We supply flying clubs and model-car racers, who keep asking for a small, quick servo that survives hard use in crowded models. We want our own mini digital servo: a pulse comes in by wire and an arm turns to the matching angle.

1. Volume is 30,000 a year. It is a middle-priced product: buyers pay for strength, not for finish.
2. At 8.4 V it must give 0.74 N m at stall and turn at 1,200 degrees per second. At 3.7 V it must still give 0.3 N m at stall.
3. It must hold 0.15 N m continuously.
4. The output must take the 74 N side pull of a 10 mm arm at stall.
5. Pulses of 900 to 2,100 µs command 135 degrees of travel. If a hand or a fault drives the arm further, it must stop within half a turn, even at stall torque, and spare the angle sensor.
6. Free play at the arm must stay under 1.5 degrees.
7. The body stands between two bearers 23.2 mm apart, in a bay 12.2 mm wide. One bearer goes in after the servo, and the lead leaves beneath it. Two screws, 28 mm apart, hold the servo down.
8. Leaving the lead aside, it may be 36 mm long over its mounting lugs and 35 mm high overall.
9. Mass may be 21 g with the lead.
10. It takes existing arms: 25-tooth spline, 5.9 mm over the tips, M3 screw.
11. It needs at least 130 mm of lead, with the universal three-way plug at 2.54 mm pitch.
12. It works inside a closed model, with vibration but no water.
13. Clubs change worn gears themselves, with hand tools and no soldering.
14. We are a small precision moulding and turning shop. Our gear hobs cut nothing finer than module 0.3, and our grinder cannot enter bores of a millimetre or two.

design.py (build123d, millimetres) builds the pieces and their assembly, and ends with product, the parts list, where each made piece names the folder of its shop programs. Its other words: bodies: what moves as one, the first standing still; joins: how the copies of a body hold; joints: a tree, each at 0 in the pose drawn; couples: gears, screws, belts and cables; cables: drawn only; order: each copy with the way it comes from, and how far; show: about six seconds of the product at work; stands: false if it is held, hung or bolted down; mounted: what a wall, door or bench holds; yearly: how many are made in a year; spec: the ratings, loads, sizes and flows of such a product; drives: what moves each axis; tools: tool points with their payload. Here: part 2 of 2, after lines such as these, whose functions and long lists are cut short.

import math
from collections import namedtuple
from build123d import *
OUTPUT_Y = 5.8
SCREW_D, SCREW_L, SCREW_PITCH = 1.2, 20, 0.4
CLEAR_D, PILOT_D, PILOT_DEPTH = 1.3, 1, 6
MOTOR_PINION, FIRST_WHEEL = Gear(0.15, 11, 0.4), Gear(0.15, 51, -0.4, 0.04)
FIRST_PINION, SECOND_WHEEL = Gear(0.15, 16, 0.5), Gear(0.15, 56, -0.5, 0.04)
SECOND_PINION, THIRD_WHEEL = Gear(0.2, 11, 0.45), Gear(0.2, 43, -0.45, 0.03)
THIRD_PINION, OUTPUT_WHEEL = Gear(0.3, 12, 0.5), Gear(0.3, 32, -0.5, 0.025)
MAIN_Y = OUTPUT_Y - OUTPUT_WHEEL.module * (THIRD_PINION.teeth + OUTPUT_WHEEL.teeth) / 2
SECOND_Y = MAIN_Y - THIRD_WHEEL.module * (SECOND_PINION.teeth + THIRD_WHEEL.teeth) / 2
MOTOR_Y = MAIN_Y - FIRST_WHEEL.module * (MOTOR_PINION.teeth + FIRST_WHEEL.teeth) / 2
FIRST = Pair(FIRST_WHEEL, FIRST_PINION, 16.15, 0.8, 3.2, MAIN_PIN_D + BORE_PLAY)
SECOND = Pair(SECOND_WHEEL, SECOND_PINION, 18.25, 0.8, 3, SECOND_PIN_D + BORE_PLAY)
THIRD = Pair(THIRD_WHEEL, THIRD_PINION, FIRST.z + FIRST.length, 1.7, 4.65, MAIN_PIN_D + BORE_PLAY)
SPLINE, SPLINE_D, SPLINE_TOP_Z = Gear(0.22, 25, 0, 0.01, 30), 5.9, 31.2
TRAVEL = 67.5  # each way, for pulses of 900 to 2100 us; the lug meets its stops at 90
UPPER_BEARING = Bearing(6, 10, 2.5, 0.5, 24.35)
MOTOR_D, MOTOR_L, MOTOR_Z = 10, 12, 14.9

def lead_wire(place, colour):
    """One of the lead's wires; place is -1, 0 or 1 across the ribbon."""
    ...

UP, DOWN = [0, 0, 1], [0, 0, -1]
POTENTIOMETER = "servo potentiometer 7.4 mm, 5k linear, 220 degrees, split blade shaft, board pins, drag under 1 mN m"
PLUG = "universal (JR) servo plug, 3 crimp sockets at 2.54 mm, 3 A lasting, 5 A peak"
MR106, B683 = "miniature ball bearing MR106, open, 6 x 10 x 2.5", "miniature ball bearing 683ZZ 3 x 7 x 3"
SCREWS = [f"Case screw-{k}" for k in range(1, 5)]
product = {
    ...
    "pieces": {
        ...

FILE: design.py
        "Potentiometer shaft": {"bought": POTENTIOMETER, "material": "acetal", "finish": "black plastic", "grams": 0.1},
        "Chip fuse": {"bought": "chip fuse 1206, fast, 3 A, 32 V, 0.03 ohm", "material": "FR4", "finish": "white plastic", "grams": 0.01},
        "Upper bearing inner": {"bought": MR106, "material": "bearing steel", "finish": "steel", "grams": 0.2},
        "Upper bearing outer": {"bought": MR106, "material": "bearing steel", "finish": "steel", "grams": 0.4},
        "Lower bearing inner": {"bought": B683, "material": "bearing steel", "finish": "steel", "grams": 0.15},
        "Lower bearing outer": {"bought": B683, "material": "bearing steel", "finish": "steel", "grams": 0.3},
        "Main pin": {"bought": "hardened and ground straight pin 1.5 x 11.3, bearing steel, sold by length", "material": "hardened steel", "finish": "steel", "grams": 0.15},
        "Second pin": {"bought": "hardened and ground straight pin 0.8 x 6, bearing steel, sold by length", "material": "hardened steel", "finish": "steel", "grams": 0.02},
        "Case screw": {"bought": "thread-forming pan head screw 1.2 x 20, cross recess, nickel plated", "material": "steel", "finish": "nickel", "grams": 0.18,
                       "threads": [{"male": True, "d": SCREW_D, "pitch": -SCREW_PITCH, "from": [0, 0, PILOT_DEPTH - SCREW_L], "to": [0, 0, -SCREW_L]}]},
        "Plug housing": {"bought": PLUG, "material": "PA6", "finish": "black plastic", "grams": 0.2},
        "Plug socket": {"bought": PLUG, "material": "phosphor bronze, gold plated", "finish": "brass", "grams": 0.06},
    },
    "bodies": {
        "case": ["Middle case-1"],
        "output": ["Output gear-1", "Upper bearing inner-1", "Lower bearing inner-1", "Potentiometer shaft-1"],
        "third gear": ["Third gear-1"],
        "second gear": ["Second gear-1"],
        "first gear": ["First gear-1"],
        "rotor": ["Motor rotor-1", "Motor pinion-1"],
    },
    "joins": [
        ["Motor pinion-1", "Motor rotor-1", "glue"],
        ["Upper bearing outer-1", "Top cover-1", "press"],
        ["Lower bearing outer-1", "Middle case-1", "press"],
        ["Main bush-1", "Middle case-1", "press"],
        ["Hood bush-1", "Middle case-1", "press"],
        ["Main pin-1", "Main bush-1", "press"],
        ["Second pin-1", "Hood bush-1", "press"],
        ["Main top bush-1", "Top cover-1", "press"],
        ["Second bush-1", "Top cover-1", "press"],
        ["Motor stator-1", "Middle case-1", "glue"],
        ["Motor stator-1", "Control board-1", "solder"],
        ["Potentiometer body-1", "Control board-1", "solder"],
        ["Chip fuse-1", "Control board-1", "solder"],
    ],
    # The output's range is the controller's. Only a hand on the arm, or a fault, brings the lug to its stops.
    "joints": [
        {"name": "output", "type": "hinge", "on": "case", "moves": "output", "at": [0, OUTPUT_Y, UPPER_BEARING.z], "axis": UP, "range": [-TRAVEL, TRAVEL]},
        {"name": "third gear", "type": "hinge", "on": "case", "moves": "third gear", "at": [0, MAIN_Y, THIRD.z], "axis": UP},
        {"name": "second gear", "type": "hinge", "on": "case", "moves": "second gear", "at": [0, SECOND_Y, SECOND.z], "axis": UP},
        {"name": "first gear", "type": "hinge", "on": "case", "moves": "first gear", "at": [0, MAIN_Y, FIRST.z], "axis": UP},
        {"name": "rotor", "type": "hinge", "on": "case", "moves": "rotor", "at": [0, MOTOR_Y, MOTOR_Z], "axis": UP},
    ],
    "couples": [
        {"follows": "third gear", "drive": "output", "ratio": -OUTPUT_WHEEL.teeth / THIRD_PINION.teeth, "between": ["Third gear-1", "Output gear-1"]},
        {"follows": "second gear", "drive": "third gear", "ratio": -THIRD_WHEEL.teeth / SECOND_PINION.teeth, "between": ["Second gear-1", "Third gear-1"]},
        {"follows": "first gear", "drive": "second gear", "ratio": -SECOND_WHEEL.teeth / FIRST_PINION.teeth, "between": ["First gear-1", "Second gear-1"]},
        {"follows": "rotor", "drive": "first gear", "ratio": -FIRST_WHEEL.teeth / MOTOR_PINION.teeth, "between": ["Motor pinion-1", "First gear-1"]},
    ],
    # Stall, with 0.13 ohm in bridge, shunt and fuse: 3.2 A, 5.9 mN m x 169 x an efficiency of 0.75 to 0.82 = 0.75 to 0.82 N m at 8.4 V, and 0.33 to 0.36 at 3.7 V.
    # Free speed: 1520 deg/s at 8.4 V, so 60 degrees from rest take under 0.05 s; 670 deg/s at 3.7 V.
    # With the motor held, the output has about 1 degree of play.
    "drives": [{"joint": "output", "by": ["Motor stator-1", "Motor rotor-1"], "rated": 0.15, "peak": 0.74, "speed": 1200, "brake": False}],
    # The 7.5 kg is the pull at stall on the user's arm of 10 mm, across the axis, and not a weight on the spline
    "tools": [{"on": "Output gear-1", "at": [0, OUTPUT_Y, SPLINE_TOP_Z], "payload_kg": 7.5}],
    # Rail VBAT: 3.7 to 8.5 V, 3.2 A at stall, from the receiver by the red and brown wires to J1; through the 3 A chip fuse F1 it feeds the bridge and the regulator U2.
    # Rail +3V3: 3 mA from U2, for the controller U1 and the potentiometer.
    # Motor: the interlocked MOSFET bridge Q1 to Q4 (5 A), which drives, freewheels at 100 kHz and brakes; its two tags are soldered into the board at M1.
    # Current: the shunt R6 to U1's amplifier and converter; on a reversal U1 shortens the pulses to keep it under 3.5 A.
    # Potentiometer: its three pins are soldered in at RV1, the wiper to U1's 12-bit converter. Pulse: the orange wire, through R1 to U1.
    # U1 is programmed at TP1. It waits 60 us between a leg's two sides, sums the winding's heat from the current, and folds back to 0.6 A: a stall after 0.4 s (40 K).
    # There is no holding brake, fan or stop button: pulling the plug cuts the drive, and R4, R5 hold the bridge off while U1 starts.
    "cables": [lead_wire(-1, "#9a4a1e plastic"), lead_wire(0, "#d8200c plastic"), lead_wire(1, "#f0741a plastic")],
    "order": [
        {"put": ["Middle case-1"]},
        # An anvil in the motor's pocket backs deck and hood, and both bushes are pressed down onto it.
        {"group": "main pin", "steps": [{"put": ["Main bush-1"]}, {"put": ["Main pin-1"], "from": UP, "travel": 5}]},
        {"put": ["@main pin"], "from": UP, "travel": 10},
        {"group": "second pin", "steps": [{"put": ["Hood bush-1"]}, {"put": ["Second pin-1"], "from": UP, "travel": 5}]},
        {"put": ["@second pin"], "from": UP, "travel": 10},
        {"put": ["Lower bearing outer-1", "Lower bearing inner-1"], "from": UP, "travel": 12},
        # Motor, potentiometer and lead are soldered to the board in the open and go in as one, so the board clocks the motor before its adhesive sets.
        # The lead comes with its plug crimped on, and is threaded through the grommet.
        {"group": "motor", "steps": [{"put": ["Motor stator-1", "Motor rotor-1"]}, {"put": ["Motor pinion-1"], "from": UP, "travel": 5}]},
        {"group": "drive", "steps": [
            {"put": ["Control board-1"]},
            {"put": ["Chip fuse-1"], "from": UP, "travel": 6},
            {"put": ["Grommet-1"], "from": [0, 1, 0], "travel": 8},
            {"put": ["Plug housing-1", "Plug socket-1", "Plug socket-2", "Plug socket-3"], "from": UP, "travel": 10},
            {"put": ["Insulating film-1"], "from": UP, "travel": 6},
            {"put": ["@motor"], "from": UP, "travel": 8},
            {"put": ["Potentiometer body-1", "Potentiometer shaft-1"], "from": UP, "travel": 18}]},
        {"put": ["@drive"], "from": DOWN, "travel": 20},
        {"put": ["First gear-1"], "from": UP, "travel": 12},
        {"put": ["Second gear-1"], "from": UP, "travel": 12},
        {"put": ["Third gear-1"], "from": UP, "travel": 12},
        # The blade is turned to neutral through the open bearing; the output then slides in by hand, and the slot's mouth lines the blade up.
        {"put": ["Output gear-1"], "from": UP, "travel": 18},
        {"group": "cover", "steps": [
            {"put": ["Top cover-1"]},
            {"put": ["Main top bush-1", "Second bush-1"], "from": DOWN, "travel": 12},
            {"put": ["Upper bearing outer-1", "Upper bearing inner-1"], "from": DOWN, "travel": 12}]},
        {"put": ["@cover"], "from": UP, "travel": 20},
        {"put": ["Bottom cover-1"], "from": DOWN, "travel": 8},
        {"put": SCREWS, "from": DOWN, "travel": 24},
    ],
    "show": [
        {"move": {"output": 45}, "seconds": 1},
        {"move": {"output": -45}, "seconds": 1.2},
        {"move": {"output": TRAVEL}, "seconds": 1.4},
        {"move": {"output": -TRAVEL}, "seconds": 1.6},
        {"move": {"output": 0}, "seconds": 0.8},
    ],
    "stands": False,
    "mounted": ["Top cover-1"],  # screwed to the airframe by its tabs
    "spec": {
        "grams": 17.5,
        "size": [None, None, SPLINE_TOP_Z],
        "volts": 8.4,
        "mates": [["Output gear-1", "M3"]],
        "loads": [{"joint": "output", "newton_metres": 0.74}, {"on": "Output gear-1", "newtons": 74, "way": [0, 1, 0], "at": [0, OUTPUT_Y, SPLINE_TOP_Z - 1]}],
    },
}
